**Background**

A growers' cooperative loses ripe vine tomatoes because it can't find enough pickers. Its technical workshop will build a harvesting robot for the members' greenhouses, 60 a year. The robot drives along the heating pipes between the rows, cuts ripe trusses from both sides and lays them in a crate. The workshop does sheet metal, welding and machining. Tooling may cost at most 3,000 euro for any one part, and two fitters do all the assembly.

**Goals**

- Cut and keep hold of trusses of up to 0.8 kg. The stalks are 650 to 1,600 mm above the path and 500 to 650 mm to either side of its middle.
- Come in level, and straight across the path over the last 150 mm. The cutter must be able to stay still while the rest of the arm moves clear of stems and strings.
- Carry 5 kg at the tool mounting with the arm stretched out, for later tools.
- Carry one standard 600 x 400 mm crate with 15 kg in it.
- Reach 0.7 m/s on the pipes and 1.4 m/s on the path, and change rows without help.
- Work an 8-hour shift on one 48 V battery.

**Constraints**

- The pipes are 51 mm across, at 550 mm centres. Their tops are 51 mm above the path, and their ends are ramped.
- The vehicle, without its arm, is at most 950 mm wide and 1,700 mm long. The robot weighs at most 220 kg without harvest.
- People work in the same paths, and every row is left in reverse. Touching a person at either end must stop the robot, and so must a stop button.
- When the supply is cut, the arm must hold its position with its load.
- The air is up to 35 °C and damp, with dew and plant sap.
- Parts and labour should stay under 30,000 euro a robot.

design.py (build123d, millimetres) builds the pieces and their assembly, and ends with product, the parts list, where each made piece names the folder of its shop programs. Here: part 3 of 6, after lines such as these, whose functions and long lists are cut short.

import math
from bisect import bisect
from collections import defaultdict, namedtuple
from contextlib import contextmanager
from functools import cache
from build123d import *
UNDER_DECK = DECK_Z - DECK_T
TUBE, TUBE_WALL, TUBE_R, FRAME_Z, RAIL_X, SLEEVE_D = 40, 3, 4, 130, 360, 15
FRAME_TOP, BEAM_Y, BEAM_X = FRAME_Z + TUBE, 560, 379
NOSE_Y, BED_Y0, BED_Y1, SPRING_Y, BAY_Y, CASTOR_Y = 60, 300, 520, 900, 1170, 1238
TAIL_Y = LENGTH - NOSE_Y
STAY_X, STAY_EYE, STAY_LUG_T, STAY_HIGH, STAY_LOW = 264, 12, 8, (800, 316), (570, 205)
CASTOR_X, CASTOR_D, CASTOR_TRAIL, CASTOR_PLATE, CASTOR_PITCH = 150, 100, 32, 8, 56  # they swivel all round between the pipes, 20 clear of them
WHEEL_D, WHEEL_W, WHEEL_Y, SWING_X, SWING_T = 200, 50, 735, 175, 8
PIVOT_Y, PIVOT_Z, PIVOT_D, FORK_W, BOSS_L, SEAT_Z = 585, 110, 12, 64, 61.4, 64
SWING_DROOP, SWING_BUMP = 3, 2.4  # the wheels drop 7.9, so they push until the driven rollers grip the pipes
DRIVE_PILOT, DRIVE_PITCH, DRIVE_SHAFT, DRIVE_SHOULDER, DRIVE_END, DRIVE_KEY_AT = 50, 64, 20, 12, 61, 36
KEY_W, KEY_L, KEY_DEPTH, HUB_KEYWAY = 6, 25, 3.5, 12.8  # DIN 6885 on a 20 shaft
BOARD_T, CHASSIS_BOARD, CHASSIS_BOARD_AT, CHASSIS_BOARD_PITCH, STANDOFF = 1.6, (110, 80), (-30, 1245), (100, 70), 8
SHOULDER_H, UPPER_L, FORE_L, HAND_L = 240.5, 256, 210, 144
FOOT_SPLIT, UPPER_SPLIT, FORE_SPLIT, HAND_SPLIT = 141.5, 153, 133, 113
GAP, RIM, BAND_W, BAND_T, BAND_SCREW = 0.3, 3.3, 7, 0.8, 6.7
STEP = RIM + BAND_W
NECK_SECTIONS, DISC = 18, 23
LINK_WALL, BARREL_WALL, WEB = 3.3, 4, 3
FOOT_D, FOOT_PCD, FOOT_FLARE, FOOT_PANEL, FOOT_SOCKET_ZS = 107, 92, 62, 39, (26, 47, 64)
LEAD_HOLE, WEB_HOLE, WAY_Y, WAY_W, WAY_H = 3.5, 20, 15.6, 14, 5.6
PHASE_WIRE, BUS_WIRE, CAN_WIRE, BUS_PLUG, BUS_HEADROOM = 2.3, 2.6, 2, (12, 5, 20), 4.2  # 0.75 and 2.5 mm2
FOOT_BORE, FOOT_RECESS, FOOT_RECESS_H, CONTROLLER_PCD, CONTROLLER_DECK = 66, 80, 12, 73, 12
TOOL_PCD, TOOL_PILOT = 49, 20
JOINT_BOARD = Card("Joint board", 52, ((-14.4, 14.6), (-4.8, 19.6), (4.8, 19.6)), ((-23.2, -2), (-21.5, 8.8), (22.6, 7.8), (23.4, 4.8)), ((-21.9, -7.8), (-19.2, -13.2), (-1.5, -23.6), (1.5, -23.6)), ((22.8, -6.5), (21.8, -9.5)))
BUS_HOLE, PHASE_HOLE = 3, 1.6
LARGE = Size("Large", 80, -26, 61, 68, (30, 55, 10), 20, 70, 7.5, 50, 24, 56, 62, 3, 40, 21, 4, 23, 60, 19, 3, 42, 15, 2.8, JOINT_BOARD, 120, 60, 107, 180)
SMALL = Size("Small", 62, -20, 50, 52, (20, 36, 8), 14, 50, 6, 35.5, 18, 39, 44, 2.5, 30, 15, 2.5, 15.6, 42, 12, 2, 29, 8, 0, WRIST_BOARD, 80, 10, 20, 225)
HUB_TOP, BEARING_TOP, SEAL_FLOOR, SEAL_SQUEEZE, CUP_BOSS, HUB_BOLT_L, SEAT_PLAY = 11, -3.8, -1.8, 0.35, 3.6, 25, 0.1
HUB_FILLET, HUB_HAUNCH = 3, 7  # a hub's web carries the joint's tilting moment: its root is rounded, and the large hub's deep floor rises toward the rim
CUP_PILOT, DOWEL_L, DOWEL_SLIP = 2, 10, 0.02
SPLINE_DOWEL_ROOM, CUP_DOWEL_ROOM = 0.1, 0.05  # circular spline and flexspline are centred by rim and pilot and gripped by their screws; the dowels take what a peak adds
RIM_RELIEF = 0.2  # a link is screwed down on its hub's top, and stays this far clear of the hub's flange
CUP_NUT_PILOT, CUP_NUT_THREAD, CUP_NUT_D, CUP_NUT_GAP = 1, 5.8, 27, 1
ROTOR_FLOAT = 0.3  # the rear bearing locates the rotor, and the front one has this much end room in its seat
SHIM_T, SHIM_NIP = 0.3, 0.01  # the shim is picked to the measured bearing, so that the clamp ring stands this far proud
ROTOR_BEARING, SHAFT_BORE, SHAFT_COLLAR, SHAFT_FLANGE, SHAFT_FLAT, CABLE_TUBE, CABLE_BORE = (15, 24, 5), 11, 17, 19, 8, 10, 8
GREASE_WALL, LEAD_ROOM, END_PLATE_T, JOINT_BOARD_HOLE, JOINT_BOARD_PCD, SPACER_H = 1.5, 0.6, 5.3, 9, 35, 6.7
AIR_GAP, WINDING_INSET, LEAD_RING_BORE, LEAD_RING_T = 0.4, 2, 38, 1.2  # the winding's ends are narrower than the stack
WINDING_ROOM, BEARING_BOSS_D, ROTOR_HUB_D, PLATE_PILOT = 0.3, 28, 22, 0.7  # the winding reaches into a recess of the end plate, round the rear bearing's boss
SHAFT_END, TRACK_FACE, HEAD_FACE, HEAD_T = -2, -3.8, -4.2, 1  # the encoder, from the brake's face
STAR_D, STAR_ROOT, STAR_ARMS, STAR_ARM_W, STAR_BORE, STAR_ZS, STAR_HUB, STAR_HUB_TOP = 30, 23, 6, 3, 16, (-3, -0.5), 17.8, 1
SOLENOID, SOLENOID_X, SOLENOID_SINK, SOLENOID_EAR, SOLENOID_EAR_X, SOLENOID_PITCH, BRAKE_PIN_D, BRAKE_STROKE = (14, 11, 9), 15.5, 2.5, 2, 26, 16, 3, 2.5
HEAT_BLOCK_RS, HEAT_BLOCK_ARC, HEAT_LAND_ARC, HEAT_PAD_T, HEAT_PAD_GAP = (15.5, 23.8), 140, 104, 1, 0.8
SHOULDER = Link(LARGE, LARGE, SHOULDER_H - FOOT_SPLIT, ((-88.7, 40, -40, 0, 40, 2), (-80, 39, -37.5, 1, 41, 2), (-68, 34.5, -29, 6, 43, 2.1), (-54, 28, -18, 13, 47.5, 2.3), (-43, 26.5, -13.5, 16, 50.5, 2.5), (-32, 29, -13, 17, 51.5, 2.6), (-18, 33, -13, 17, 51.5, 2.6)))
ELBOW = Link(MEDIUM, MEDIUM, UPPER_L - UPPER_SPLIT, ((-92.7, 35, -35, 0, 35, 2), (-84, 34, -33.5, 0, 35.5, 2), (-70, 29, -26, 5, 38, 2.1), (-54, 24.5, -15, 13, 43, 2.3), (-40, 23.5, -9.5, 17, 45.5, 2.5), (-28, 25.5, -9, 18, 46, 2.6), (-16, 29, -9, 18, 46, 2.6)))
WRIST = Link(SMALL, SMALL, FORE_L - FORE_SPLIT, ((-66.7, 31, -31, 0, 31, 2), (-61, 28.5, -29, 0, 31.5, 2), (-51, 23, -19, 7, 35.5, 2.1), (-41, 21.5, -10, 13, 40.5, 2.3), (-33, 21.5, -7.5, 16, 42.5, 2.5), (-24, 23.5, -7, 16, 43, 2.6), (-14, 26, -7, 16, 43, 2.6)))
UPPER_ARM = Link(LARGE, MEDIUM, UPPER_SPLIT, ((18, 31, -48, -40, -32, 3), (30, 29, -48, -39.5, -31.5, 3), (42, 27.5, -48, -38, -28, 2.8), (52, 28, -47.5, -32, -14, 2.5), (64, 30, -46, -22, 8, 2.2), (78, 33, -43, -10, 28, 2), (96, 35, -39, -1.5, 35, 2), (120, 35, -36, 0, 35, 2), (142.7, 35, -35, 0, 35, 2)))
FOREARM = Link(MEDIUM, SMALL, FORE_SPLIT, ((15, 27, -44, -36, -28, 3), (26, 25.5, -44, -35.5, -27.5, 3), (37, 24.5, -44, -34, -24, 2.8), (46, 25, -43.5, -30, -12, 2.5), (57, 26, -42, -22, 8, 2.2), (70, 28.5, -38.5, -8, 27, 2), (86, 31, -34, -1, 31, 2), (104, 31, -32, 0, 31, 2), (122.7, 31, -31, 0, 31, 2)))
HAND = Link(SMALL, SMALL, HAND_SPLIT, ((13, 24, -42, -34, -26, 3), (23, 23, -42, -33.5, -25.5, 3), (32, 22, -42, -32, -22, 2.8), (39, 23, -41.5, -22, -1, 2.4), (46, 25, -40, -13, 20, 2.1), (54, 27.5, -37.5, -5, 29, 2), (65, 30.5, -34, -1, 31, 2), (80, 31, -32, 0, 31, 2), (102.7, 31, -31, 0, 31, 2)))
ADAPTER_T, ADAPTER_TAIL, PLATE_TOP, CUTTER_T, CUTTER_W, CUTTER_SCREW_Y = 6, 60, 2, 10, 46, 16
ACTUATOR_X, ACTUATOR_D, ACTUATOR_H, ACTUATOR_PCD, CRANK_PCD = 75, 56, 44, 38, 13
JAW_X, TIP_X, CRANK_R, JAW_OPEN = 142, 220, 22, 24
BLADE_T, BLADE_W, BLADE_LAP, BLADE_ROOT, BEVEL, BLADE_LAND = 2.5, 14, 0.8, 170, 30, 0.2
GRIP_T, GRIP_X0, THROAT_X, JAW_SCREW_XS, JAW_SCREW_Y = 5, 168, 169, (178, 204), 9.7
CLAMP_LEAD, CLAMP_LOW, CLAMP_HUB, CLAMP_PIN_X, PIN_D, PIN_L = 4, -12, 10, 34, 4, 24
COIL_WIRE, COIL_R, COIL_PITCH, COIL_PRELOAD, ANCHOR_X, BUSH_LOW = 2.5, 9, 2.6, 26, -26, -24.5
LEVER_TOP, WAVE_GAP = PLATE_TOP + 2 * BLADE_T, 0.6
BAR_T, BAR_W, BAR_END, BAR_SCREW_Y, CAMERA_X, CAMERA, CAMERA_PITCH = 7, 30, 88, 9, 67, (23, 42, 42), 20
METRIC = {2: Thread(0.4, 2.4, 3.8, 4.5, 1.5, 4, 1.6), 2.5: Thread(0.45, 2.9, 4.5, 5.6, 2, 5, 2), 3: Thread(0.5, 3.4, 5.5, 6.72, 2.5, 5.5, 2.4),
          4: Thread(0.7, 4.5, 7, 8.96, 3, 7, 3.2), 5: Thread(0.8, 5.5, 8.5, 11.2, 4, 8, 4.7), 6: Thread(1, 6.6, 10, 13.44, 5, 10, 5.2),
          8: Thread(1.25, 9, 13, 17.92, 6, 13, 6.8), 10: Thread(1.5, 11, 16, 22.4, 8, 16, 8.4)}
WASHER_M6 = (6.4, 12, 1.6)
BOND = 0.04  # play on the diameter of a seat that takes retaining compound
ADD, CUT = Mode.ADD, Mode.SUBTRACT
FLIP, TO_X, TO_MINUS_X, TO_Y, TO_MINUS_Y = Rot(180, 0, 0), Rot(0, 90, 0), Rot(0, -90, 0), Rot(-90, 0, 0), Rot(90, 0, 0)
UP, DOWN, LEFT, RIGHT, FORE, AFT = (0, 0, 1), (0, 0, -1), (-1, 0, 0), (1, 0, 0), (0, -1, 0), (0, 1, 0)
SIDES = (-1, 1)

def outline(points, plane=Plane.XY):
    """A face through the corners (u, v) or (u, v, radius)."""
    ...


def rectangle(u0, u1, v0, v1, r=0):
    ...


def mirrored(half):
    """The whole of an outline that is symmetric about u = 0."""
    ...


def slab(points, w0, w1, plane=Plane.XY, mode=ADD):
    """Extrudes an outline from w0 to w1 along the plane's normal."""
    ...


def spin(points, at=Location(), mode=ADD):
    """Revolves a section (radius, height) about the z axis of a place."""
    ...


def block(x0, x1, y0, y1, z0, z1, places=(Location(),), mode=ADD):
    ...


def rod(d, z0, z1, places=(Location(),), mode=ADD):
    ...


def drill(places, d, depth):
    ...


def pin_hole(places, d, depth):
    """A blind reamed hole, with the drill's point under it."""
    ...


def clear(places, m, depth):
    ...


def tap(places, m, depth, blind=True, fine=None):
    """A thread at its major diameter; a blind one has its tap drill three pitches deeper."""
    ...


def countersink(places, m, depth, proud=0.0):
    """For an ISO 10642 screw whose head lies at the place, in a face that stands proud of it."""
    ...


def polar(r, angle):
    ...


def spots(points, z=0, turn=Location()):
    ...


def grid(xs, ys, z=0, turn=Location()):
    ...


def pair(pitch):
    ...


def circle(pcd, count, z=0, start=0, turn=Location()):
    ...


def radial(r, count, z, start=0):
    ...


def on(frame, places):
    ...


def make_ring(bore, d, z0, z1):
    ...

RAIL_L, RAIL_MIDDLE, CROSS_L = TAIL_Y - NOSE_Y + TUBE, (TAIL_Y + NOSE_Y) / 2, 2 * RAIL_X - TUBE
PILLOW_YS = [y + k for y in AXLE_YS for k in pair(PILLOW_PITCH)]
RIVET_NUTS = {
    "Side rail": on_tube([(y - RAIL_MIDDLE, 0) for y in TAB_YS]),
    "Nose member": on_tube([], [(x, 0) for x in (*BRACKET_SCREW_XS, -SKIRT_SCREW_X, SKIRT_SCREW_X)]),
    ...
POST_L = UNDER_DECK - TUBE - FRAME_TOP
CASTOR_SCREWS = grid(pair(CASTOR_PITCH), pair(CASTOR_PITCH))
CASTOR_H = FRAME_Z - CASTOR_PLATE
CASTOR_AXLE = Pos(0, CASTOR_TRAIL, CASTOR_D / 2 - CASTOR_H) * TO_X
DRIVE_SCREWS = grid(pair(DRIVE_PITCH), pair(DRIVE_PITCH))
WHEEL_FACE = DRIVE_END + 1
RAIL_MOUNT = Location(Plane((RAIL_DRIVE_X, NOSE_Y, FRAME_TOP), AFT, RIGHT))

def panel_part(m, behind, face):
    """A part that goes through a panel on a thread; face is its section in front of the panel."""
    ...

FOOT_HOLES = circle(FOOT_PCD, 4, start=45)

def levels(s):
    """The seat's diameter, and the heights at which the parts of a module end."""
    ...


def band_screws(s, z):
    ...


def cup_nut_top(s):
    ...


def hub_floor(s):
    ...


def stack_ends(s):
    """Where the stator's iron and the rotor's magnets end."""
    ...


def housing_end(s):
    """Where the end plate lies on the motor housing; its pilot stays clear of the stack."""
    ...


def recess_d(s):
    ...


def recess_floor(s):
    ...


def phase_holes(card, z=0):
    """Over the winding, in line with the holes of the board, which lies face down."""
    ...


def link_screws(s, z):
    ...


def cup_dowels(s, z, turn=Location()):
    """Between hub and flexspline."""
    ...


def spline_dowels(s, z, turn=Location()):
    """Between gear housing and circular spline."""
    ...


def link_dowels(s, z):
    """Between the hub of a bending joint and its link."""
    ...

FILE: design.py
def board_screws(z):
    return circle(JOINT_BOARD_PCD, 3, z, 90, FLIP)


def make_hub(s):
    at, seat, spigot = levels(s), (levels(s).seat - SEAT_PLAY) / 2, s.bearing[0] / 2
    bore, end, pocket, floor = CABLE_TUBE / 2 + 0.025, at.bearing + CUP_PILOT + 0.1, seat - 14, hub_floor(s)
    haunch = [(pocket, floor + HUB_HAUNCH), (spigot, floor)] if floor < RIM else [(pocket, floor)]
    with BuildPart() as hub:
        spin([(bore, end), (spigot - 0.4, end), (spigot, end + 0.4), (spigot, BEARING_TOP), (spigot + 1.6, BEARING_TOP), (spigot + 1.6, GAP, HUB_FILLET),
              (s.d / 2, GAP), (s.d / 2, RIM), (seat, RIM), (seat, HUB_TOP - 0.5), (seat - 0.5, HUB_TOP), (pocket, HUB_TOP), *haunch, (bore + 0.3, floor), (bore, floor - 0.3)])
        clear(circle(s.hub_pcd, 6, floor), s.hub_bolt, floor - end)
        pin_hole(cup_dowels(s, end, FLIP), s.hub_bolt, 6)
        pin_hole(link_dowels(s, HUB_TOP), s.hub_bolt, DOWEL_L - WEB + 1)
        tap(radial(seat, 6, BAND_SCREW), 2.5, 6.5)
        tap(link_screws(s, HUB_TOP), 3, 6)
    return hub.part


def make_gear_housing(s):
    at, seat, race, low = levels(s), (levels(s).seat - SEAT_PLAY) / 2, s.bearing[1] / 2, levels(s).gear - 2
    with BuildPart() as housing:
        spin([(s.d / 2, -GAP), (s.d / 2, -RIM), (seat, -RIM), (seat, -11.5), (seat - 0.3, -12.5), (seat - 0.3, low), (s.gear_d / 2 + 0.015, low), (s.gear_d / 2 + 0.015, at.gear_top),
              (s.chamber / 2, at.gear_top), (s.chamber / 2, at.bearing + 0.2), (race + 0.3, at.bearing + 0.2), (race, at.bearing + 0.5), (race, BEARING_TOP), (race - 2.5, BEARING_TOP),
              (race - 2.5, SEAL_FLOOR), (s.d / 2 - 4.5, SEAL_FLOOR), (s.d / 2 - 4.5, -GAP)])
        tap(radial(seat, 6, -BAND_SCREW), 2.5, 6)
        tap(circle(s.pcd, 6, at.gear_top, 30, FLIP), s.bolt, s.bolt_l - (at.gear_top - at.plate) + 1)
        pin_hole(spline_dowels(s, at.gear_top, FLIP), s.bolt, 7)
    return housing.part


def make_clamp_ring(s):
    at, r, nose = levels(s), s.chamber / 2 - 0.05, s.bearing[1] / 2 - 2.5
    top = at.bearing - SHIM_T + SHIM_NIP
    with BuildPart() as ring:
        spin([(r, at.gear_top), (r, top - 0.3), (r - 0.3, top), (nose, top), (nose, at.bearing - 2.5), (s.cup_d / 2 + 0.6, at.bearing - 2.5), (s.cup_d / 2 + 0.6, at.gear_top)])
    return ring.part


def make_shim(s):
    top = levels(s).bearing + SHIM_NIP
    return make_ring(s.bearing[1] - 5, s.chamber - 0.1, top - SHIM_T, top)


def make_cup_nut(s):
    """Takes the hub's screws inside the flexspline, and carries the rotor's front bearing in a sliding seat."""
    top, mouth, pilot, race = cup_nut_top(s), levels(s).gear_top + CUP_NUT_GAP, s.bearing[0] / 2 - 0.01, ROTOR_BEARING[1] / 2 + 0.005
    r, lip, shoulder = max(pilot, CUP_NUT_D / 2), ROTOR_BEARING[1] / 2 - 1.5, mouth + ROTOR_BEARING[2] + ROTOR_FLOAT
    waist, blind = [(pilot, top - 2.5), (r, top - 2.5)] * (r > pilot), s.hub_pcd + s.hub_bolt > 2 * lip
    with BuildPart() as nut:
        spin([(SHAFT_BORE / 2, top), (pilot - 0.3, top), (pilot, top - 0.3), *waist, (r, mouth), (race + 0.3, mouth), (race, mouth + 0.3), (race, shoulder),
              (lip, shoulder), (lip, shoulder + 0.3), (SHAFT_BORE / 2, shoulder + 0.3)])
        tap(circle(s.hub_pcd, 6, top), s.hub_bolt, CUP_NUT_THREAD + 1.1 if blind else top - shoulder - 0.3, blind)
    return nut.part


def make_motor_housing(s):
    """Its front wall runs close round the shaft's flange, and keeps the gear's grease out."""
    at, r, eye, end = levels(s), s.gear_d / 2, SHAFT_FLANGE / 2 + 0.2, housing_end(s)
    with BuildPart() as housing:
        spin([(r - 0.4, at.gear), (r, at.gear - 0.4), (r, end), (s.stator / 2 + 0.3, end), (s.stator / 2 + 0.02, end + 0.3), (s.stator / 2 + 0.02, at.stator),
              (eye, at.stator), (eye, at.gear - 0.5), (s.cup_d / 2 + 1, at.gear - 0.5), (s.cup_d / 2 + 1, at.gear)])
        clear(circle(s.pcd, 6, at.gear, 30), s.bolt, at.gear - end)
    return housing.part


SOLENOID_SCREWS = grid([SOLENOID_EAR_X], pair(SOLENOID_PITCH), 0, FLIP)


def make_end_plate(s):
    at, race = levels(s), (ROTOR_BEARING[1] + BOND) / 2
    top, lip, end = at.end + 0.7, ROTOR_BEARING[1] / 2 - 1.5, housing_end(s)
    boss = [(BEARING_BOSS_D / 2, top), (BEARING_BOSS_D / 2, end + PLATE_PILOT)] * (end < at.end)
    with BuildPart() as plate:
        spin([(s.gear_d / 2, end), (s.gear_d / 2, at.plate + 0.4), (s.gear_d / 2 - 0.4, at.plate), (lip, at.plate), (lip, top - ROTOR_BEARING[2]), (race, top - ROTOR_BEARING[2]),
              (race, top - 0.3), (race + 0.3, top), *boss, (s.stator / 2, end + PLATE_PILOT), (s.stator / 2, end)])
        spin(rectangle(BEARING_BOSS_D / 2, recess_d(s) / 2, recess_floor(s), top), mode=CUT)
        clear(circle(s.pcd, 6, at.plate, 30, FLIP), s.bolt, top - at.plate)
        tap(board_screws(at.plate), 2, END_PLATE_T + 0.7, False)
        drill(phase_holes(s.card, top), LEAD_HOLE, END_PLATE_T + 0.7)
        if s.brake_l:  # the walls of this seat take the brake's torque from the solenoid
            slab(rectangle(SOLENOID_X, s.gear_d, *pair(SOLENOID[1] + 0.1), 2), at.plate, at.plate + SOLENOID_SINK, mode=CUT)
            tap(on(Pos(0, 0, at.plate), SOLENOID_SCREWS), 2, END_PLATE_T + 0.7, False)
    return plate.part


def make_rotor_shaft(s):
    at, r, bore = levels(s), ROTOR_BEARING[0] / 2 + 0.005, SHAFT_BORE / 2
    low, shoulder, seat, flange = at.brake + SHAFT_END, at.gear_top + CUP_NUT_GAP, SHAFT_COLLAR / 2, SHAFT_FLANGE / 2
    top = shoulder + ROTOR_BEARING[2]
    with BuildPart() as shaft:
        spin([(bore, top), (r - 0.4, top), (r, top - 0.4), (r, shoulder), (seat - 0.3, shoulder), (seat, shoulder - 0.3), (seat, at.gear + 0.2), (flange, at.gear + 0.2), (flange, at.stator - 0.6),
              (seat, at.stator - 0.6), (seat, at.end + 1), (seat - 0.3, at.end + 0.7), (r, at.end + 0.7), (r, low + 0.4), (r - 0.4, low), (bore, low)])
        block(SHAFT_FLAT, flange, -r, r, at.gear + 0.2, shoulder, mode=CUT)
    return shaft.part


def make_cable_tube(s):
    """Drawn tube, bonded into the hub; it carries the output encoder's ring."""
    return make_ring(CABLE_BORE, CABLE_TUBE, levels(s).brake + TRACK_FACE, hub_floor(s))


BOARD_POSTS = circle(JOINT_BOARD_PCD, 3, 0, 90)
POST_H, HEAT_BLOCK_H = LARGE.brake_l - HEAD_FACE, LARGE.brake_l + SPACER_H - HEAT_PAD_GAP


def make_board_spacer():
    """Open where the motor's leads pass."""
    with BuildPart() as spacer:
        spin(rectangle(14.5, 19, -1.5, 0))
        block(-13, 13, -20, 0, -1.5, 0, mode=CUT)
        rod(4.3, HEAD_FACE, 0, BOARD_POSTS)
        clear(BOARD_POSTS, 2, -HEAD_FACE)
    return spacer.part


def heat_sector(arc, z0, z1):
    revolve(Rot(0, 0, -90 - arc / 2) * outline(rectangle(*HEAT_BLOCK_RS, z0, z1), Plane.XZ), axis=Axis.Z, revolution_arc=arc)


def make_heat_block():
    """Leads the heat of the board's bridges into the end plate; two of the board's screws clamp it by its ends."""
    with BuildPart() as bridge:
        heat_sector(HEAT_BLOCK_ARC, -POST_H, 0)
        heat_sector(HEAT_LAND_ARC, -HEAT_BLOCK_H, -POST_H)
        clear([at * Pos(0, 0, -POST_H) * FLIP for at in BOARD_POSTS[1:]], 2, POST_H)
        drill(phase_holes(JOINT_BOARD), LEAD_HOLE, HEAT_BLOCK_H)
    return bridge.part


def make_heat_pad():
    """Thermally conductive silicone of 3 W/m K."""
    with BuildPart() as pad:
        heat_sector(HEAT_LAND_ARC, -HEAT_PAD_T, 0)
        drill(phase_holes(JOINT_BOARD), LEAD_HOLE, HEAT_PAD_T)
    return pad.part


# A bought dual inductive encoder, which has no magnets: the two tracks lie side by side in one plane, each over its own coils in the head
def make_motor_encoder_ring():
    with BuildPart() as ring:
        bore = (ROTOR_BEARING[0] + 0.05) / 2
        spin([(bore, -0.3), (12, -0.3), (12, -1.3), (14, -1.3), (14, TRACK_FACE), (10.5, TRACK_FACE), (10.5, SHAFT_END), (bore, SHAFT_END)])
    return ring.part


def make_output_encoder_ring():
    return make_ring(CABLE_TUBE + 0.05, 20, TRACK_FACE, SHAFT_END - 0.3)


def make_encoder_head():
    """It plugs into the back of the joint board."""
    with BuildPart() as head:
        spin(rectangle(JOINT_BOARD_HOLE / 2, 15, HEAD_FACE - HEAD_T, HEAD_FACE))
        block(14, JOINT_BOARD_PCD / 2, -2, 2, HEAD_FACE - HEAD_T, HEAD_FACE, [Rot(0, 0, 90 + 120 * k) for k in range(3)])
        rod(4.3, -SPACER_H, HEAD_FACE, BOARD_POSTS)
        clear(BOARD_POSTS, 2, SPACER_H)
    return head.part


JOINT_BOARD_HOLES = [polar(JOINT_BOARD_PCD / 2, 30 + 120 * k) for k in range(3)]


def make_drive_board(card):
    with BuildPart() as board:
        spin(rectangle(JOINT_BOARD_HOLE / 2, card.d / 2, 0, BOARD_T))
        drill(spots(JOINT_BOARD_HOLES, BOARD_T), 2.2, BOARD_T)
        drill(spots(card.phases, BOARD_T), PHASE_HOLE, BOARD_T)
        drill(spots(card.bus_in[:2] + card.bus_out[:2], BOARD_T), BUS_HOLE, BOARD_T)
    return board.part


def make_flexspline(s):
    """Ordered with a pilot that centres it in the bearing's inner ring, a recess that centres the cup nut, and reamed dowel holes."""
    at, r, pilot = levels(s), s.cup_d / 2, s.bearing[0] / 2  # the bought gear set is drawn without its teeth
    floor, top = at.bearing - CUP_BOSS, at.bearing + CUP_PILOT
    with BuildPart() as cup:
        spin([(5.4, top), (pilot - 0.3, top), (pilot, top - 0.3), (pilot, at.bearing), (pilot + 1.6, at.bearing), (pilot + 1.6, floor + 0.6), (r, floor + 0.6), (r, at.gear + 0.2), (r - 0.6, at.gear + 0.2), (r - 0.6, floor),
              (pilot, floor), (pilot, cup_nut_top(s)), (5.4, cup_nut_top(s))])
        clear(circle(s.hub_pcd, 6, top), s.hub_bolt, top - floor)
        drill(cup_dowels(s, top), s.hub_bolt + CUP_DOWEL_ROOM, top - floor)
    return cup.part


def make_circular_spline(s):
    at = levels(s)
    with BuildPart() as ring:
        spin(rectangle(s.cup_d / 2 + 0.05, s.gear_d / 2, at.gear, at.gear_top))
        clear(circle(s.pcd, 6, at.gear_top, 30), s.bolt, s.gear_w)
        drill(spline_dowels(s, at.gear_top), s.bolt + SPLINE_DOWEL_ROOM, s.gear_w)
    return ring.part


def make_wave_generator(s):
    """Ordered with a flatted bore."""
    z0, z1 = levels(s).gear + 0.2, levels(s).gear_top
    with BuildPart() as cam:
        spin(rectangle((SHAFT_COLLAR + BOND) / 2, s.cup_d / 2 - 0.65, z0, z1))
        block(SHAFT_FLAT + BOND, SHAFT_FLAT + 2, -4, 4, z0, z1)
    return cam.part


def make_stator(s):
    """It has potted winding ends, and is ordered with six grooves in the stack's back, which pass the long screws."""
    top, (z0, z1) = levels(s).stator, stack_ends(s)
    low, bore, r = top - s.stator_l, s.rotor / 2 + AIR_GAP, s.stator / 2
    with BuildPart() as stator:
        spin(rectangle(bore, r - WINDING_INSET, low, top))
        spin(rectangle(bore, r, z0, z1))
        clear(circle(s.pcd, 6, z1, 30), s.bolt, s.rotor_l)
        if bore > LEAD_RING_BORE / 2:  # the leads rise from a connection ring behind the rotor
            spin(rectangle(LEAD_RING_BORE / 2, bore, low, low + LEAD_RING_T))
    return stator.part


def make_rotor(s):
    at, bore, (z0, z1) = levels(s), (SHAFT_COLLAR + BOND) / 2, stack_ends(s)
    with BuildPart() as rotor:
        spin(rectangle(bore, s.rotor / 2, z0, z1))
        spin(rectangle(bore, ROTOR_HUB_D / 2, z1, at.stator - 0.6))  # its hub stops on the shaft's flange
        if housing_end(s) < at.end:  # room for the rear bearing's boss
            rod(BEARING_BOSS_D + 2 * LEAD_ROOM, z0, at.end + 0.7 + LEAD_ROOM, mode=CUT)
    return rotor.part


BRAKE_AXIS, ARMATURE_D, ARMATURE_ZS = Pos(SOLENOID_X, 0, SOLENOID_SINK - SOLENOID[2] / 2) * TO_X, 5, (6.5, 13)


def make_brake_body():
    """The solenoid; its nose is the bush that guides the pin."""
    length, w, h = SOLENOID
    with BuildPart() as solenoid:
        slab(rectangle(SOLENOID_X, SOLENOID_X + length, *pair(w), 2), SOLENOID_SINK - h, SOLENOID_SINK)
        slab(rectangle(SOLENOID_EAR_X - 2.5, SOLENOID_EAR_X + 2.5, *pair(SOLENOID_PITCH + 5), 2), -SOLENOID_EAR, 0)
        clear(on(Pos(0, 0, -SOLENOID_EAR), SOLENOID_SCREWS), 2, SOLENOID_EAR)
        rod(BRAKE_PIN_D + 0.05, 0, ARMATURE_ZS[0], [BRAKE_AXIS], CUT)
        rod(ARMATURE_D + 0.1, ARMATURE_ZS[0] - BRAKE_STROKE, ARMATURE_ZS[1], [BRAKE_AXIS], CUT)
    return solenoid.part


def make_brake_pin():
    """Drawn pulled in, as it is while the arm works."""
    with BuildPart() as pin:
        rod(BRAKE_PIN_D, 0, ARMATURE_ZS[0])
        rod(ARMATURE_D, *ARMATURE_ZS)
    return pin.part


def make_brake_disc():
    """The star. Its hub stops on the rear bearing's inner ring, and the encoder's ring keeps it there."""
    root, tip, half = STAR_ROOT / 2, STAR_D / 2, STAR_ARM_W / 2
    arm = ((root, -half, 2.5), (tip, -half, 0.3), (tip, half, 0.3), (root, half, 2.5))
    turns = [polar(1, 360 * (k + 0.5) / STAR_ARMS) for k in range(STAR_ARMS)]
    with BuildPart() as star:
        slab([(x * c - y * s, x * s + y * c, r) for c, s in turns for x, y, r in arm], *STAR_ZS)
        rod(STAR_HUB, STAR_ZS[1], STAR_HUB_TOP)
        drill([Pos(0, 0, STAR_HUB_TOP)], STAR_BORE, STAR_HUB_TOP - STAR_ZS[0])
    return star.part


def make_slip_sleeve():
    """A tolerance ring; its waves are drawn as a plain wall"""
    return make_ring(ROTOR_BEARING[0] - 0.02, STAR_BORE + 0.03, STAR_ZS[0], STAR_HUB_TOP)


def make_seal(s):
    with BuildPart() as seal:
        r, lip = s.d / 2 - 4.5, GAP + SEAL_SQUEEZE
        spin([(r, SEAL_FLOOR), (r, -0.6), (r - 1, -0.6), (r - 0.4, lip), (r - 1, lip), (r - 2.5, -0.8), (r - 2.5, SEAL_FLOOR)])
    return seal.part


def make_band(s):
    return make_ring(s.d - 2 * BAND_T, s.d + 0.4, 0.1, BAND_W - 0.1)


# ---------------------------------------------------------------- arm links: the bending axis is y, the link runs along z
def glide(rows, z):
    """The row at z, on curves that pass through the given rows and never overshoot them."""
    z = min(max(z, rows[0][0]), rows[-1][0])
    k = min(bisect([r[0] for r in rows], z), len(rows) - 1) - 1
    rates = [[(v - u) / (b[0] - a[0]) for u, v in zip(a, b)] for a, b in zip(rows, rows[1:])]
    slopes = [rates[0], *([2 * p * q / (p + q) if p * q > 0 else 0 for p, q in zip(a, b)] for a, b in zip(rates, rates[1:])), rates[-1]]
    h = rows[k + 1][0] - rows[k][0]
    t = (z - rows[k][0]) / h
    return [(1 + 2 * t) * (1 - t) ** 2 * a + t * (1 - t) ** 2 * h * p + t * t * (3 - 2 * t) * b + t * t * (t - 1) * h * q
            for a, b, p, q in zip(rows[k], rows[k + 1], slopes[k], slopes[k + 1])]


@cache
def neck(rows, z0, z1, wall=0.0, lip=0.0):
    """A loft through the rows from z0 to z1; with a wall, the room inside, whose wall is thicker by lip at z0."""
    sections = []
    for k in range(NECK_SECTIONS):
        z, w, y0, mid, y1, n = glide(rows, z0 + (z1 - z0) * k / (NECK_SECTIONS - 1))
        if wall:
            t = wall + lip * max(0, 1 - k / 5) ** 2
            near = [(glide(rows, z + t * math.sin(a)), t * math.cos(a)) for a in [j * math.pi / 16 for j in range(-8, 9)]]
            w, y0, y1 = min(r[1] - u for r, u in near), max(r[2] + u for r, u in near), min(r[4] - u for r, u in near)
            mid = min(mid, y1 - 0.3 * (y1 - y0))
        half = []
        for j in range(11):
            c, s = polar(1, 18 * j)
            r = (abs(s) ** n + abs(c) ** n) ** (1 / n)
            half.append((w * s / r, mid + (y1 - mid if c > 0 else mid - y0) * c / r))
        sections.append(Wire([Edge.make_spline([Vector(way * x, y, z) for x, y in half[::way]], [Vector(way * end * w * math.pi / 10, 0, 0) for end in (1, -1)],
                                               parameters=list(range(11)), scale=False) for way in (1, -1)]))
    return Solid.make_loft(sections)


def bend_frame(s):
    """The module of a bending joint, its output toward -y."""
    return Pos(0, s.split, 0) * TO_MINUS_Y


def neck_skin(link):
    return neck(link.rows, link.rows[0][0], link.rows[-1][0])


def bore_depth(s):
    """From the parting of two links to where a module's seat ends."""
    return 3 - levels(s).gear


def barrel_room(link):
    return neck(link.rows, HUB_TOP + 0.5 - link.reach, link.rows[-1][0] - 1, LINK_WALL, 1.4)


def arm_room(link, wall=LINK_WALL):
    return neck(link.rows, levels(link.bend).seat / 2 + 3, link.reach - bore_depth(link.roll) + 1, wall)


def barrel_end(s, wall=0.0):
    """The closed, crowned end of a barrel, as a section in its module's frame."""
    low = s.split - s.back + wall
    return [(s.d / 2 - wall, low + 2, round(0.17 * s.d) - wall), (0, low)]


def cable_way(s):
    """The cored passage from the cap's pocket into the neck."""
    slab(rectangle(*pair(WAY_W), s.split - WAY_Y - WAY_H / 2, s.split - WAY_Y + WAY_H / 2, 2), s.cap / 2 - 8, levels(s).seat / 2 + 6)


def make_bus_sleeve():
    """A round sleeve, as it lies flattened in the cored passage."""
    with BuildPart() as sleeve:
        slab(rectangle(*pair(WAY_W + 0.1), *pair(WAY_H + 0.1), 2), 0, 12)
        slab(rectangle(*pair(WAY_W - 1.1), *pair(WAY_H - 1.1), 1.4), 0, 12, mode=CUT)
    return sleeve.part


def make_bus_plug():
    """Both halves, mated; the wires enter at its ends."""
    w, t, length = BUS_PLUG
    with BuildPart() as plug:
        slab(rectangle(*pair(w), *pair(t), 1.5), *pair(length))
    return plug.part


def barrel_link(link):
    """Stands on a roll joint's hub and holds a bending module in its barrel."""
    s, bend, roll = link.bend, bend_frame(link.bend), Pos(0, 0, -link.reach)
    step, seat = s.d / 2 - BAND_T, levels(s).seat / 2
    with BuildPart() as part:
        spin([(0, -RIM), (step, -RIM), (step, -STEP), (s.d / 2, -STEP), *barrel_end(s)], bend)
        add(neck_skin(link))
        rod(link.roll.d - 2 * BAND_T, RIM, STEP + 0.5, [roll])
        add(barrel_room(link), mode=CUT)
        spin([(0, -RIM), (seat + 0.4, -RIM), (seat, -RIM - 0.4), (seat, -bore_depth(s)), (s.d / 2 - BARREL_WALL, -bore_depth(s)), *barrel_end(s, BARREL_WALL)], bend, CUT)
        r = levels(link.roll).seat / 2
        spin([(0, RIM), (r + 0.4, RIM), (r, RIM + 0.4), (r, HUB_TOP + 0.5), (0, HUB_TOP + 0.5)], roll, CUT)
        countersink(on(bend, band_screws(s, -BAND_SCREW)) + on(roll, band_screws(link.roll, BAND_SCREW)), 2.5, 3.6, 0.15)
    return part.part


def cap_screws(s, z):
    return circle(levels(s).seat - 20, 2, z, 30)

def arm_link(link):
    """Screwed to a bending joint's hub under a cap; holds a roll module in its far end."""
    s, bend, roll = link.bend, bend_frame(link.bend), Pos(0, 0, link.reach)
    seat, far, rim = levels(s).seat / 2, levels(link.roll).seat / 2, RIM + RIM_RELIEF
    with BuildPart() as way:
        cable_way(s)
    with BuildPart() as part:
        spin([(0, RIM), (s.d / 2, RIM), (s.d / 2, DISC, 5), (0, DISC)], bend)
        add(neck_skin(link))
        rod(link.roll.d - 2 * BAND_T, -STEP - 0.5, -RIM, [roll])
        add(arm_room(link), mode=CUT)
        spin([(0, -RIM), (far + 0.4, -RIM), (far, -RIM - 0.4), (far, -bore_depth(link.roll)), (0, -bore_depth(link.roll))], roll, CUT)
        spin([(0, -8), (s.d / 2 + 0.8, -8), (s.d / 2 + 0.8, rim), (seat + 0.4, rim), (seat, rim + 0.4), (seat, HUB_TOP), (0, HUB_TOP)], bend, CUT)
        rod(s.cap - 7, HUB_TOP + WEB, DISC, [bend], CUT)
        rod(WEB_HOLE, HUB_TOP, DISC, [bend], CUT)
        add(way.part, mode=CUT)
        clear(on(bend * Rot(0, 0, 30), link_screws(s, HUB_TOP + WEB)), 3, WEB)
        drill(on(bend * Rot(0, 0, 30), link_dowels(s, HUB_TOP + WEB)), s.hub_bolt + DOWEL_SLIP, WEB)
        tap(on(bend, cap_screws(s, HUB_TOP + WEB)), 2.5, WEB, False)
        countersink(on(roll, band_screws(link.roll, -BAND_SCREW)), 2.5, 3.6, 0.15)
    return part.part


def make_shoulder():
    return barrel_link(SHOULDER)


def make_upper_arm():
    return arm_link(UPPER_ARM)


def make_elbow():
    return barrel_link(ELBOW)


def make_forearm():
    return arm_link(FOREARM)


def make_wrist():
    return barrel_link(WRIST)


def make_hand():
    return arm_link(HAND)


CAP_SCREW_Z = HUB_TOP + 0.5 + 10


def make_cap(s):
    r, post = s.cap / 2, HUB_TOP + WEB
    with BuildPart() as cap:
        with BuildSketch(Plane.XZ):
            with BuildLine():
                Polyline((0, DISC + 2), (r - 6, DISC + 0.3), (r - 6, DISC - 2), (r - 3.8, DISC - 2), (r - 3.8, DISC), (r, DISC), (r, DISC + 1.2))
                TangentArc((0, DISC + 4), (r, DISC + 1.2), tangent=(1, 0))
                Line((0, DISC + 4), (0, DISC + 2))
            make_face()
        revolve(axis=Axis.Z)
        rod(7, post, DISC + 1.2, cap_screws(s, 0))
        clear(cap_screws(s, DISC), 2.5, DISC - post)
        drill(cap_screws(s, DISC + 4), 4.8, DISC + 4 - CAP_SCREW_Z)
    return cap.part


FOOT_SOCKETS = [Pos(FOOT_PANEL, 0, z) * TO_X for z in FOOT_SOCKET_ZS]
FOOT_LEDGE, FOOT_PANEL_Z0, FOOT_PANEL_Z1, FOOT_CHIN = 9, 15, 80, 44


def foot_section():
    r, top, seat, module = LARGE.d / 2, FOOT_SPLIT - RIM, levels(LARGE).seat / 2 + 0.03, FOOT_SPLIT + levels(LARGE).plate - 1
    return [(FOOT_RECESS / 2, 0), (FOOT_D / 2, 0), (FOOT_D / 2, 7, 4), (r, FOOT_FLARE - 14, 110), (r, top - BAND_W), (r - BAND_T, top - BAND_W), (r - BAND_T, top), (seat + 0.4, top), (seat, top - 0.4),
            (seat, module), (FOOT_BORE / 2, module - 4), (FOOT_BORE / 2, FOOT_RECESS_H), (FOOT_RECESS / 2, FOOT_RECESS_H)]


def make_arm_foot():
    with BuildPart() as foot:
        spin(foot_section())
        block(FOOT_CHIN, FOOT_D, -40, 40, 0, FOOT_PANEL_Z0, mode=CUT)
        block(FOOT_PANEL, FOOT_D, -40, 40, FOOT_PANEL_Z0, FOOT_PANEL_Z1, mode=CUT)
        drill(on(Pos(0, 0, FOOT_FLARE), circle(FOOT_PCD + 3, 4, start=45)), 14, FOOT_FLARE - FOOT_LEDGE)
        clear(on(FLIP, FOOT_HOLES), 5, FOOT_LEDGE)
        tap(FOOT_SOCKETS, 12, 7, False, fine=1)
        tap(circle(CONTROLLER_PCD, 3, FOOT_RECESS_H, 60, FLIP), 3, 7)
        countersink(band_screws(LARGE, FOOT_SPLIT - BAND_SCREW), 2.5, 3.6, 0.15)
    return foot.part


def make_arm_controller():
    with BuildPart() as controller:
        rod(FOOT_RECESS - 1, -BOARD_T, 0)
        rod(4, 0, 2 * CONTROLLER_DECK + 1, grid((-18, 10), (-16, 16)))
        block(-22, 14, -21, 21, 0, BOARD_T, [Pos(0, 0, k * CONTROLLER_DECK) for k in (1, 2)])
        block(-13, 7, -11, 11, 0, 9, [Pos(0, 0, k * CONTROLLER_DECK) for k in (0, 1)])
        drill(circle(CONTROLLER_PCD, 3, 0, 60), 3.2, BOARD_T)
    return controller.part


def make_plug(m, d, length):
    """A panel socket with its plug in it."""
    return panel_part(m, 5, [(d / 2 + 1, 0), (d / 2 + 1, 3), (d / 2 - 1, 3), (d / 2 - 1, 7), (d / 2, 7), (d / 2, 0.6 * length), (d / 2 - 1.5, 0.65 * length), (d / 2 - 2, length), (0, length)])


FLANGE_L = HAND_L - HAND_SPLIT
FLANGE_PORT_Z = 19
FLANGE_PORTS = [Rot(0, 0, a) * Pos(SMALL.d / 2, 0, FLANGE_PORT_Z) * TO_X for a in (210, 270, 90)]
TOOL_HOLES = circle(TOOL_PCD, 6, start=0)


def make_tool_flange():
    r, seat = SMALL.d / 2, levels(SMALL).seat / 2
    with BuildPart() as flange:
        spin([(seat + 0.4, RIM), (r - BAND_T, RIM), (r - BAND_T, STEP), (r, STEP), (r, FLANGE_L - 1), (r - 1, FLANGE_L), (TOOL_PILOT / 2 - 0.02, FLANGE_L), (TOOL_PILOT / 2 - 0.02, FLANGE_L + 2), (TOOL_PILOT / 2 - 0.5, FLANGE_L + 2.5),
              (6, FLANGE_L + 2.5), (6, FLANGE_L - 6), (19, FLANGE_L - 6), (19, HUB_TOP + 0.5), (seat, HUB_TOP + 0.5), (seat, RIM + 0.4)])
        tap(on(Pos(0, 0, FLANGE_L), TOOL_HOLES), 4, 7.5)
        tap(FLANGE_PORTS, 8, 13, False, fine=1)
        countersink(band_screws(SMALL, BAND_SCREW), 2.5, 3.6, 0.15)
    return flange.part


def make_flange_button():
    return panel_part(8, 8, [(5.5, 0), (5.5, 2), (4, 2), (4, 3.2), (0, 3.6)])


# ---------------------------------------------------------------- cutter
PLATE_LOW = PLATE_TOP - CUTTER_T
BAR_Z = BAR_T / 2 - ADAPTER_TAIL
CUTTER_SCREWS = [Pos(0, y, PLATE_TOP - CUTTER_T / 2) * TO_MINUS_X for y in pair(2 * CUTTER_SCREW_Y)]
BAR_SCREWS = [Pos(0, y, BAR_Z) * TO_MINUS_X for y in pair(2 * BAR_SCREW_Y)]
ADAPTER_SCREWS = on(Pos(ADAPTER_T, 0, 0) * TO_X, TOOL_HOLES)
ACTUATOR_SCREWS, CRANK_SCREWS = circle(ACTUATOR_PCD, 4, start=45), circle(CRANK_PCD, 3, start=30)
CAMERA_SCREWS = grid([0], pair(CAMERA_PITCH))
CLAMP_PIN_AT = (CLAMP_PIN_X, -(BLADE_W + PIN_D / 2) / math.cos(math.radians(CLAMP_LEAD)) - CLAMP_PIN_X * math.tan(math.radians(CLAMP_LEAD)))
LEG_OFFSET = COIL_R + (COIL_WIRE + PIN_D) / 2
ANCHOR_AT = (JAW_X + ANCHOR_X, LEG_OFFSET)


def make_tool_adapter():
    with BuildPart() as adapter:
        r = SMALL.d / 2
        rod(2 * r, 0, ADAPTER_T, [TO_X])
        slab(mirrored([(BAR_W / 2, -ADAPTER_TAIL - 2, 3), (BAR_W / 2, 0)]), 0, ADAPTER_T, Plane.YZ)
        fillet(adapter.edges().filter_by(Axis.X).filter_by(lambda e: abs(e.center().Z + math.sqrt(r**2 - BAR_W**2 / 4)) < 0.1), 6)
        drill([Pos(ADAPTER_T, 0, 0) * TO_X], TOOL_PILOT, ADAPTER_T)
        clear(ADAPTER_SCREWS, 4, ADAPTER_T)
        countersink(CUTTER_SCREWS, 4, ADAPTER_T)
        clear(BAR_SCREWS, 3, ADAPTER_T)
    return adapter.part


def make_cutter_plate():
    """Carries the actuator and the pivot, and ends in the fixed jaw."""
    y = CUTTER_W / 2
    with BuildPart() as plate:
        slab([(ADAPTER_T, -y), (ACTUATOR_X + 28, -y, 20), (JAW_X - 16, -12, 20), (JAW_X + 14, -12, 10), (JAW_X + 14, GRIP_T, 4.5), (TIP_X, GRIP_T), (TIP_X, BLADE_W, 4), (JAW_X - 16, BLADE_W, 20), (ACTUATOR_X + 28, y, 20), (ADAPTER_T, y)], PLATE_LOW, PLATE_TOP)
        drill([Pos(ACTUATOR_X, 0, PLATE_TOP)], 24, CUTTER_T)
        drill([Pos(JAW_X, 0, PLATE_TOP)], 6.02, CUTTER_T)
        drill([Pos(*ANCHOR_AT, PLATE_TOP)], PIN_D, CUTTER_T)
        countersink(on(Pos(ACTUATOR_X, 0, PLATE_TOP), ACTUATOR_SCREWS), 3, CUTTER_T)
        tap(grid(JAW_SCREW_XS, [JAW_SCREW_Y], PLATE_TOP), 3, CUTTER_T, False)
        tap(on(Pos(ADAPTER_T, 0, 0), CUTTER_SCREWS), 4, 12)
    return plate.part


def blade(points):
    """x from the pivot, the shearing face on z = 0, the edge along y = BLADE_LAP with the metal toward -y."""
    slab(points, 0, BLADE_T)
    run = (BLADE_T - BLADE_LAND) / math.tan(math.radians(BEVEL))
    slab([(BLADE_LAP, BLADE_LAND), (BLADE_LAP, BLADE_T), (BLADE_LAP - run, BLADE_T)], BLADE_ROOT - JAW_X, TIP_X - JAW_X, Plane.YZ, CUT)
    drill([Pos(0, 0, BLADE_T)], 6.02, BLADE_T)


BLADE_END = [(TIP_X - JAW_X, -BLADE_W, 7), (TIP_X - JAW_X, BLADE_LAP)]


def make_fixed_blade():
    """Its heel closes the throat, so that a stalk stops between the pads."""
    with BuildPart() as part:
        blade([(-11, -BLADE_W, 8), *BLADE_END, (THROAT_X - JAW_X, BLADE_LAP, 1), (THROAT_X - JAW_X, 12, 2), (-11, 12, 8)])
        countersink(grid([x - JAW_X for x in JAW_SCREW_XS], [-JAW_SCREW_Y], 0, FLIP), 3, BLADE_T)
    return part.part


def make_moving_blade():
    with BuildPart() as part:
        blade([(-10, -BLADE_W, 9), *BLADE_END, (13, BLADE_LAP, 2), (6, CRANK_R + 6, 5), (-6, CRANK_R + 6, 5)])
        drill([Pos(0, CRANK_R, BLADE_T)], 3.1, BLADE_T)
    return part.part


def make_clamp_jaw():
    """A lever under the plate; x from the pivot"""
    top, hub, root, tip, (x, y) = PLATE_TOP - 0.3, PLATE_LOW - 0.1, GRIP_X0 - JAW_X, TIP_X - JAW_X, CLAMP_PIN_AT
    bar = [(root, y - 5, 4), (x + 5, y - 5, 4), (x + 14, -BLADE_W, 8), (tip, -BLADE_W, 4), (tip, -GRIP_T)]
    with BuildPart() as jaw:
        slab([*bar, (root, -GRIP_T)], hub, top)
        slab([*bar, (root - 6, -GRIP_T, 5), (7, CLAMP_HUB, 8), (-CLAMP_HUB, CLAMP_HUB, 9), (-CLAMP_HUB, -CLAMP_HUB, 9)], CLAMP_LOW, hub)
        drill([Pos(0, 0, hub)], CLAMP_HUB, hub - CLAMP_LOW)
        drill([Pos(x, y, top)], PIN_D, top - CLAMP_LOW)
    return jaw.part


def make_clamp_bush():
    """The clamp's pivot, and the mandrel of its spring."""
    r, shoulder, mandrel = CLAMP_HUB / 2 - 0.03, CLAMP_LOW - 0.1, COIL_R - COIL_WIRE / 2 - 1
    with BuildPart() as bush:
        spin([(3.025, PLATE_LOW), (r - 0.3, PLATE_LOW), (r, PLATE_LOW - 0.3), (r, shoulder), (mandrel, shoulder), (mandrel, BUSH_LOW + 1.5), (COIL_R + 1.5, BUSH_LOW + 1.5), (COIL_R + 1.5, BUSH_LOW), (3.025, BUSH_LOW)])
    return bush.part


# The coil runs anticlockwise and downward, from the leg on the clamp's pin to that on the plate's
COIL_START = math.degrees(math.atan2(*CLAMP_PIN_AT[::-1]) + math.acos(LEG_OFFSET / math.hypot(*CLAMP_PIN_AT)))
COIL_WRAP = 3 * 360 + 90 - COIL_START
COIL_TOP = CLAMP_LOW - 0.2 - COIL_WIRE / 2
COIL_LOW = COIL_TOP - COIL_PITCH * COIL_WRAP / 360
CLAMP_LEG, CLAMP_LEG_L = Rot(0, 0, COIL_START) * Pos(COIL_R, 0, COIL_TOP) * TO_MINUS_Y, 40
ANCHOR_LEG, ANCHOR_LEG_L = Pos(0, COIL_R, COIL_LOW) * TO_MINUS_X, 30


def make_clamp_spring():
    """Its coils are drawn as a ring"""
    with BuildPart() as spring:
        spin(rectangle(COIL_R - COIL_WIRE / 2, COIL_R + COIL_WIRE / 2, COIL_LOW - COIL_WIRE / 2, COIL_TOP + COIL_WIRE / 2))
        rod(COIL_WIRE - 0.02, 0, CLAMP_LEG_L, [CLAMP_LEG])
        rod(COIL_WIRE - 0.02, 0, ANCHOR_LEG_L, [ANCHOR_LEG])
    return spring.part


def make_grip_pad():
    with BuildPart() as pad:
        slab(rectangle(*pair(TIP_X - GRIP_X0), *pair(CUTTER_T - 1), 1), 0, GRIP_T)
    return pad.part


def make_crank():
    with BuildPart() as crank:
        slab(mirrored([(14, -12, 11), (5, CRANK_R + 5.5, 5)]), -4, 0)
        countersink(CRANK_SCREWS, 3, 4)
        tap([Pos(0, CRANK_R, 0)], 3, 4, False)
    return crank.part


def make_push_link():
    with BuildPart() as link:
        slab(rectangle(-5.5, JAW_X - ACTUATOR_X + 5.5, -5.5, 5.5, 5.5), -3, 0)
        drill(grid((0, JAW_X - ACTUATOR_X), [0]), 4.02, 3)
    return link.part


def make_actuator_case():
    with BuildPart() as case:
        r = ACTUATOR_D / 2
        spin([(0, -ACTUATOR_H), (r, -ACTUATOR_H, 2), (r, -8), (r - 3, -7), (r - 3, 0), (11.98, 0), (11.98, 2), (10.05, 2), (10.05, -6), (0, -6)])
        drill(ACTUATOR_SCREWS, 3, 7)
    return case.part


ACTUATOR_FACE = LEVER_TOP - 4 - PLATE_LOW


def make_actuator_output():
    with BuildPart() as output:
        rod(20, -5.9, ACTUATOR_FACE)
        drill(on(Pos(0, 0, ACTUATOR_FACE), CRANK_SCREWS), 3, 7)
    return output.part


def make_camera_bar():
    with BuildPart() as bar:
        slab([(ADAPTER_T, -BAR_W / 2), (BAR_END, -BAR_W / 2, 5), (BAR_END, BAR_W / 2, 5), (ADAPTER_T, BAR_W / 2)], *pair(BAR_T))
        countersink(on(Pos(CAMERA_X, 0, BAR_T / 2), CAMERA_SCREWS), 3, BAR_T)
        tap(on(Pos(ADAPTER_T, 0, -BAR_Z), BAR_SCREWS), 3, 8)
    return bar.part


def make_camera():
    d, w, h = CAMERA
    with BuildPart() as camera:
        slab(rectangle(*pair(w), -h, 0, 6), *pair(d), Plane.YZ)
        drill([Pos(d / 2, y, -h / 2) * TO_X for y in (-9, 9)], 11, 1)
        block(-2, 2, w / 2 - 5, w / 2, -h / 2 + 2, -h / 2 + 11, mode=CUT)
        drill(CAMERA_SCREWS, 3, 5)
    return camera.part


def make_tool_connector():
    with BuildPart() as connector:
        block(-13, 13, -9, 9, 0, 14)
        block(-2.4, 2.4, -9, 6, 14, 17, grid((-9, -3, 3, 9), [0]))
    return connector.part


# ---------------------------------------------------------------- where each copy stands, in the order of assembly
places, bodies, joins, steps = defaultdict(list), defaultdict(list, chassis=[]), [], [[]]
joints, loops, couples, followers, stops, drives, springs, wheels = [], [], [], [], [], [], [], []


def point(at, *p):
    return [round(v, 4) for v in (at * Pos(*p or (0, 0, 0))).position]


def way(at, direction=UP):
    return [round(v, 6) for v in (at * Pos(*direction)).position - at.position]


def place(piece, at, body="chassis"):
    places[piece].append(at)
    bodies[body].append(name := f"{piece}-{len(places[piece])}")
    return name


def step(names, source=UP, travel=60, **words):
    steps[-1].append({"put": list(names), **(words or {"from": list(source), "travel": travel})})
    return list(names)


def put(piece, at, body="chassis", source=None, travel=60, join=None, **words):
    """One copy, which comes along its own +z unless a source is given; join is (kind, copies ...)."""
    name, = step([place(piece, at, body)], source or way(at), travel, **words)
    joins.extend([name, other, join[0]] for other in (join[1:] if join else ()))
    return name


def fit(piece, ats, body="chassis", travel=30, back=False):
    """Screws or nuts, each along its own axis."""
    sets = defaultdict(list)
    for at in ats:
        sets[tuple(way(at, DOWN if back else UP))].append(place(piece, at, body))
    return [name for source, names in sets.items() for name in step(names, source, travel)]


def screw(kind, m, length, ats, body="chassis"):
    return fit(f"{kind} screw M{m}x{length}", ats, body, length + 4)


@contextmanager
def group(name, source=UP, travel=200, **words):
    steps.append([])
    yield
    inside = steps.pop()
    steps[-1].append({"group": name, "steps": inside})
    step(["@" + name], source, travel, **words)


def joint(name, kind, parent, child, at, span=None, axis=UP, **words):
    joints.append({"name": name, "type": kind, "on": parent, "moves": child, "at": point(at), "axis": way(at, axis), **({"range": list(span)} if span else {}), **words})


def bearing(name, at, fixed, turning, source, travel=40):
    return step([place(f"{name} outer ring", at, fixed), place(f"{name} inner ring", at, turning)], source, travel)


def press(*pairs):
    joins.extend([a, b, "press"] for a, b in pairs)


def bond(*pairs):
    joins.extend([a, b, "glue"] for a, b in pairs)


def in_panel(piece, at, m, thickness, body="chassis"):
    name = put(piece, at, body, travel=50)
    put(f"Panel nut M{m}", at * Pos(0, 0, -thickness) * FLIP, body, travel=40)
    return name


def key_in(at, z, body):
    return put("Key", at * Pos(DRIVE_SHAFT / 2 - KEY_DEPTH, 0, z) * TO_X, body, travel=15)


def gearmotor(unit, at, plate_t, fixed, turning, washers=False):
    parts = step([place(f"{unit} case", at, fixed), place(f"{unit} shaft", at, turning)], way(at, DOWN), 75)
    if washers:
        fit("Washer M6", on(at * Pos(0, 0, plate_t), DRIVE_SCREWS), fixed, 10)
    screw("Cap", 6, 16, on(at * Pos(0, 0, plate_t + WASHER_M6[2] * washers), DRIVE_SCREWS), fixed)
    key_in(at, DRIVE_KEY_AT, turning)
    return parts


def build_frame():
    z, along = FRAME_Z + TUBE / 2, Rot(0, 0, 90)
    left = put("Side rail", Pos(-RAIL_X, RAIL_MIDDLE, z) * along)
    members = {y: put(piece, Pos(0, y, z), source=RIGHT, join=("weld", left)) for piece, y in
               (("Nose member", NOSE_Y), ("Bed member", BED_Y0), ("Bed member", BED_Y1), ("Spring member", SPRING_Y), ("Bay member", BAY_Y), ("Castor member", CASTOR_Y), ("Tail member", TAIL_Y))}
    rails = [left, put("Side rail", Pos(RAIL_X, RAIL_MIDDLE, z) * along, source=RIGHT, join=("weld", *members.values()))]
    posts = [put("Post", Pos(s * RAIL_X, BEAM_Y, FRAME_TOP + POST_L / 2) * TO_X, source=UP, join=("weld", rail)) for s, rail in zip(SIDES, rails)]
    put("Deck beam", Pos(0, BEAM_Y, UNDER_DECK - TUBE / 2), join=("weld", *posts))
    for s, rail in zip(SIDES, rails):
        for x, y, tube in [(RAIL_X, y, rail) for y in PILLOW_YS] + [(SWING_X, SPRING_Y, members[SPRING_Y])]:
            put("Frame sleeve", Pos(s * x, y, FRAME_Z), join=("weld", tube))
        for y in (BED_Y0, CASTOR_Y):
            put("Castor pad", Pos(s * CASTOR_X, y, FRAME_Z), source=DOWN, join=("weld", members[y]))
        for x in (-FORK_W / 2, FORK_W / 2 + SWING_T):
            put("Pivot lug", swing_frame(s) * Pos(0, 0, x), source=AFT, join=("weld", members[BED_Y1]))
        put("Frame lug", lug_frame(s, STAY_LOW), source=AFT, join=("weld", members[BED_Y1]))
    put("Rail drive mount", RAIL_MOUNT, source=UP, join=("weld", members[NOSE_Y]))
    for piece, seats in RIVET_NUTS.items():
        for k, at in enumerate(places[piece], 1):
            joins.extend([nut, f"{piece}-{k}", "crimp"] for nut in fit("Rivet nut", on(at, seats), travel=20))


def swing_frame(s):
    return Location(Plane((s * SWING_X, PIVOT_Y, PIVOT_Z), AFT, RIGHT))


def wheel_frame(s):
    """The face of a wheel's gearmotor, turned so that the motor stands upward."""
    return Location(Plane((s * (SWING_X - SWING_T / 2), WHEEL_Y, WHEEL_D / 2), DOWN, (s, 0, 0)))


def lug_frame(s, pin):
    return Location(Plane((s * (STAY_X + (STAY_EYE + STAY_LUG_T) / 2), *pin), AFT, RIGHT))


def build_floor_gear():
    for s, side in zip(SIDES, ("left", "right")):
        for y, end in ((BED_Y0, "front"), (CASTOR_Y, "rear")):
            at, name = Pos(s * CASTOR_X, y, CASTOR_H), f"{end} {side} castor"
            parts = step([place("Castor plate", at), place("Castor fork", at, name), place("Castor wheel", at * CASTOR_AXLE, name + " wheel")], DOWN)
            screw("Cap", 6, 10, on(at * Pos(0, 0, -2.5) * FLIP, CASTOR_SCREWS))
            joint(name, "hinge", "chassis", name, at, holds_by="load")
            joint(name + " wheel", "hinge", name, name + " wheel", at * CASTOR_AXLE)
            wheels.append([name + " wheel", parts[2]])
        pivot, arm, wheel = swing_frame(s), f"{side} swing arm", f"{side} wheel"
        motor, seat = wheel_frame(s), Pos(s * SWING_X, SPRING_Y, SEAT_Z)
        guide = lambda z, turn=FLIP: Pos(s * SWING_X, SPRING_Y, z) * turn
        reach = SPRING_Y - PIVOT_Y + METRIC[10].flats / 1.6
        put("Spring guide", guide(FRAME_TOP, Location()), travel=145)
        put("Nut M10", guide(FRAME_Z), travel=120)
        bump = put("Locknut M10", guide(SEAT_Z + SWING_T + 14, Location()), source=DOWN, travel=70)
        spring = put("Wheel spring", seat * Pos(0, 0, SWING_T), source=DOWN, travel=110)
        with group(arm, DOWN, 320):
            plate = put("Swing arm", pivot, arm)
            boss = put("Pivot boss", pivot, arm, join=("weld", plate))
            pad = put("Spring seat", seat, arm, AFT, join=("weld", plate))
            for turn in (Location(), FLIP):
                put("Pivot bush", pivot * turn * Pos(0, 0, BOSS_L / 2), arm, travel=20, join=("press", boss))
            drive = gearmotor("Gearmotor", motor, SWING_T, arm, wheel)
            tyre = put("Drive wheel", motor, wheel)
            put("Wheel washer", motor * Pos(0, 0, WHEEL_FACE), wheel, travel=20)
            screw("Cap", 6, 16, [motor * Pos(0, 0, WHEEL_FACE + 3)], wheel)  # with threadlocker
        inward = pivot * (FLIP if s > 0 else Location())
        put("Pivot screw", inward * Pos(0, 0, FORK_W / 2 + SWING_T), travel=110)
        put("Locknut M10", inward * FLIP * Pos(0, 0, FORK_W / 2 + SWING_T), travel=25)
        droop = put("Locknut M10", guide(SEAT_Z - reach * math.sin(math.radians(SWING_DROOP))), travel=30)
        joint(arm, "hinge", "chassis", arm, pivot, (-SWING_DROOP, SWING_BUMP))  # the wheel droops into a dip, or once the robot is up on the rails
        joint(wheel, "hinge", arm, wheel, Pos(*point(motor)) * TO_X)
        stops.extend([{"joint": arm, "at": -SWING_DROOP, "between": [pad, droop]}, {"joint": arm, "at": SWING_BUMP, "between": [pad, bump]}])
        springs.append({"copy": spring, "from": [arm, point(seat, 0, 0, SWING_T)], "to": ["chassis", point(guide(FRAME_Z))]})
        drives.append({"joint": wheel, "by": drive, "rated": 23, "peak": 68, "speed": 900, "brake": True})
        wheels.append([wheel, tyre])
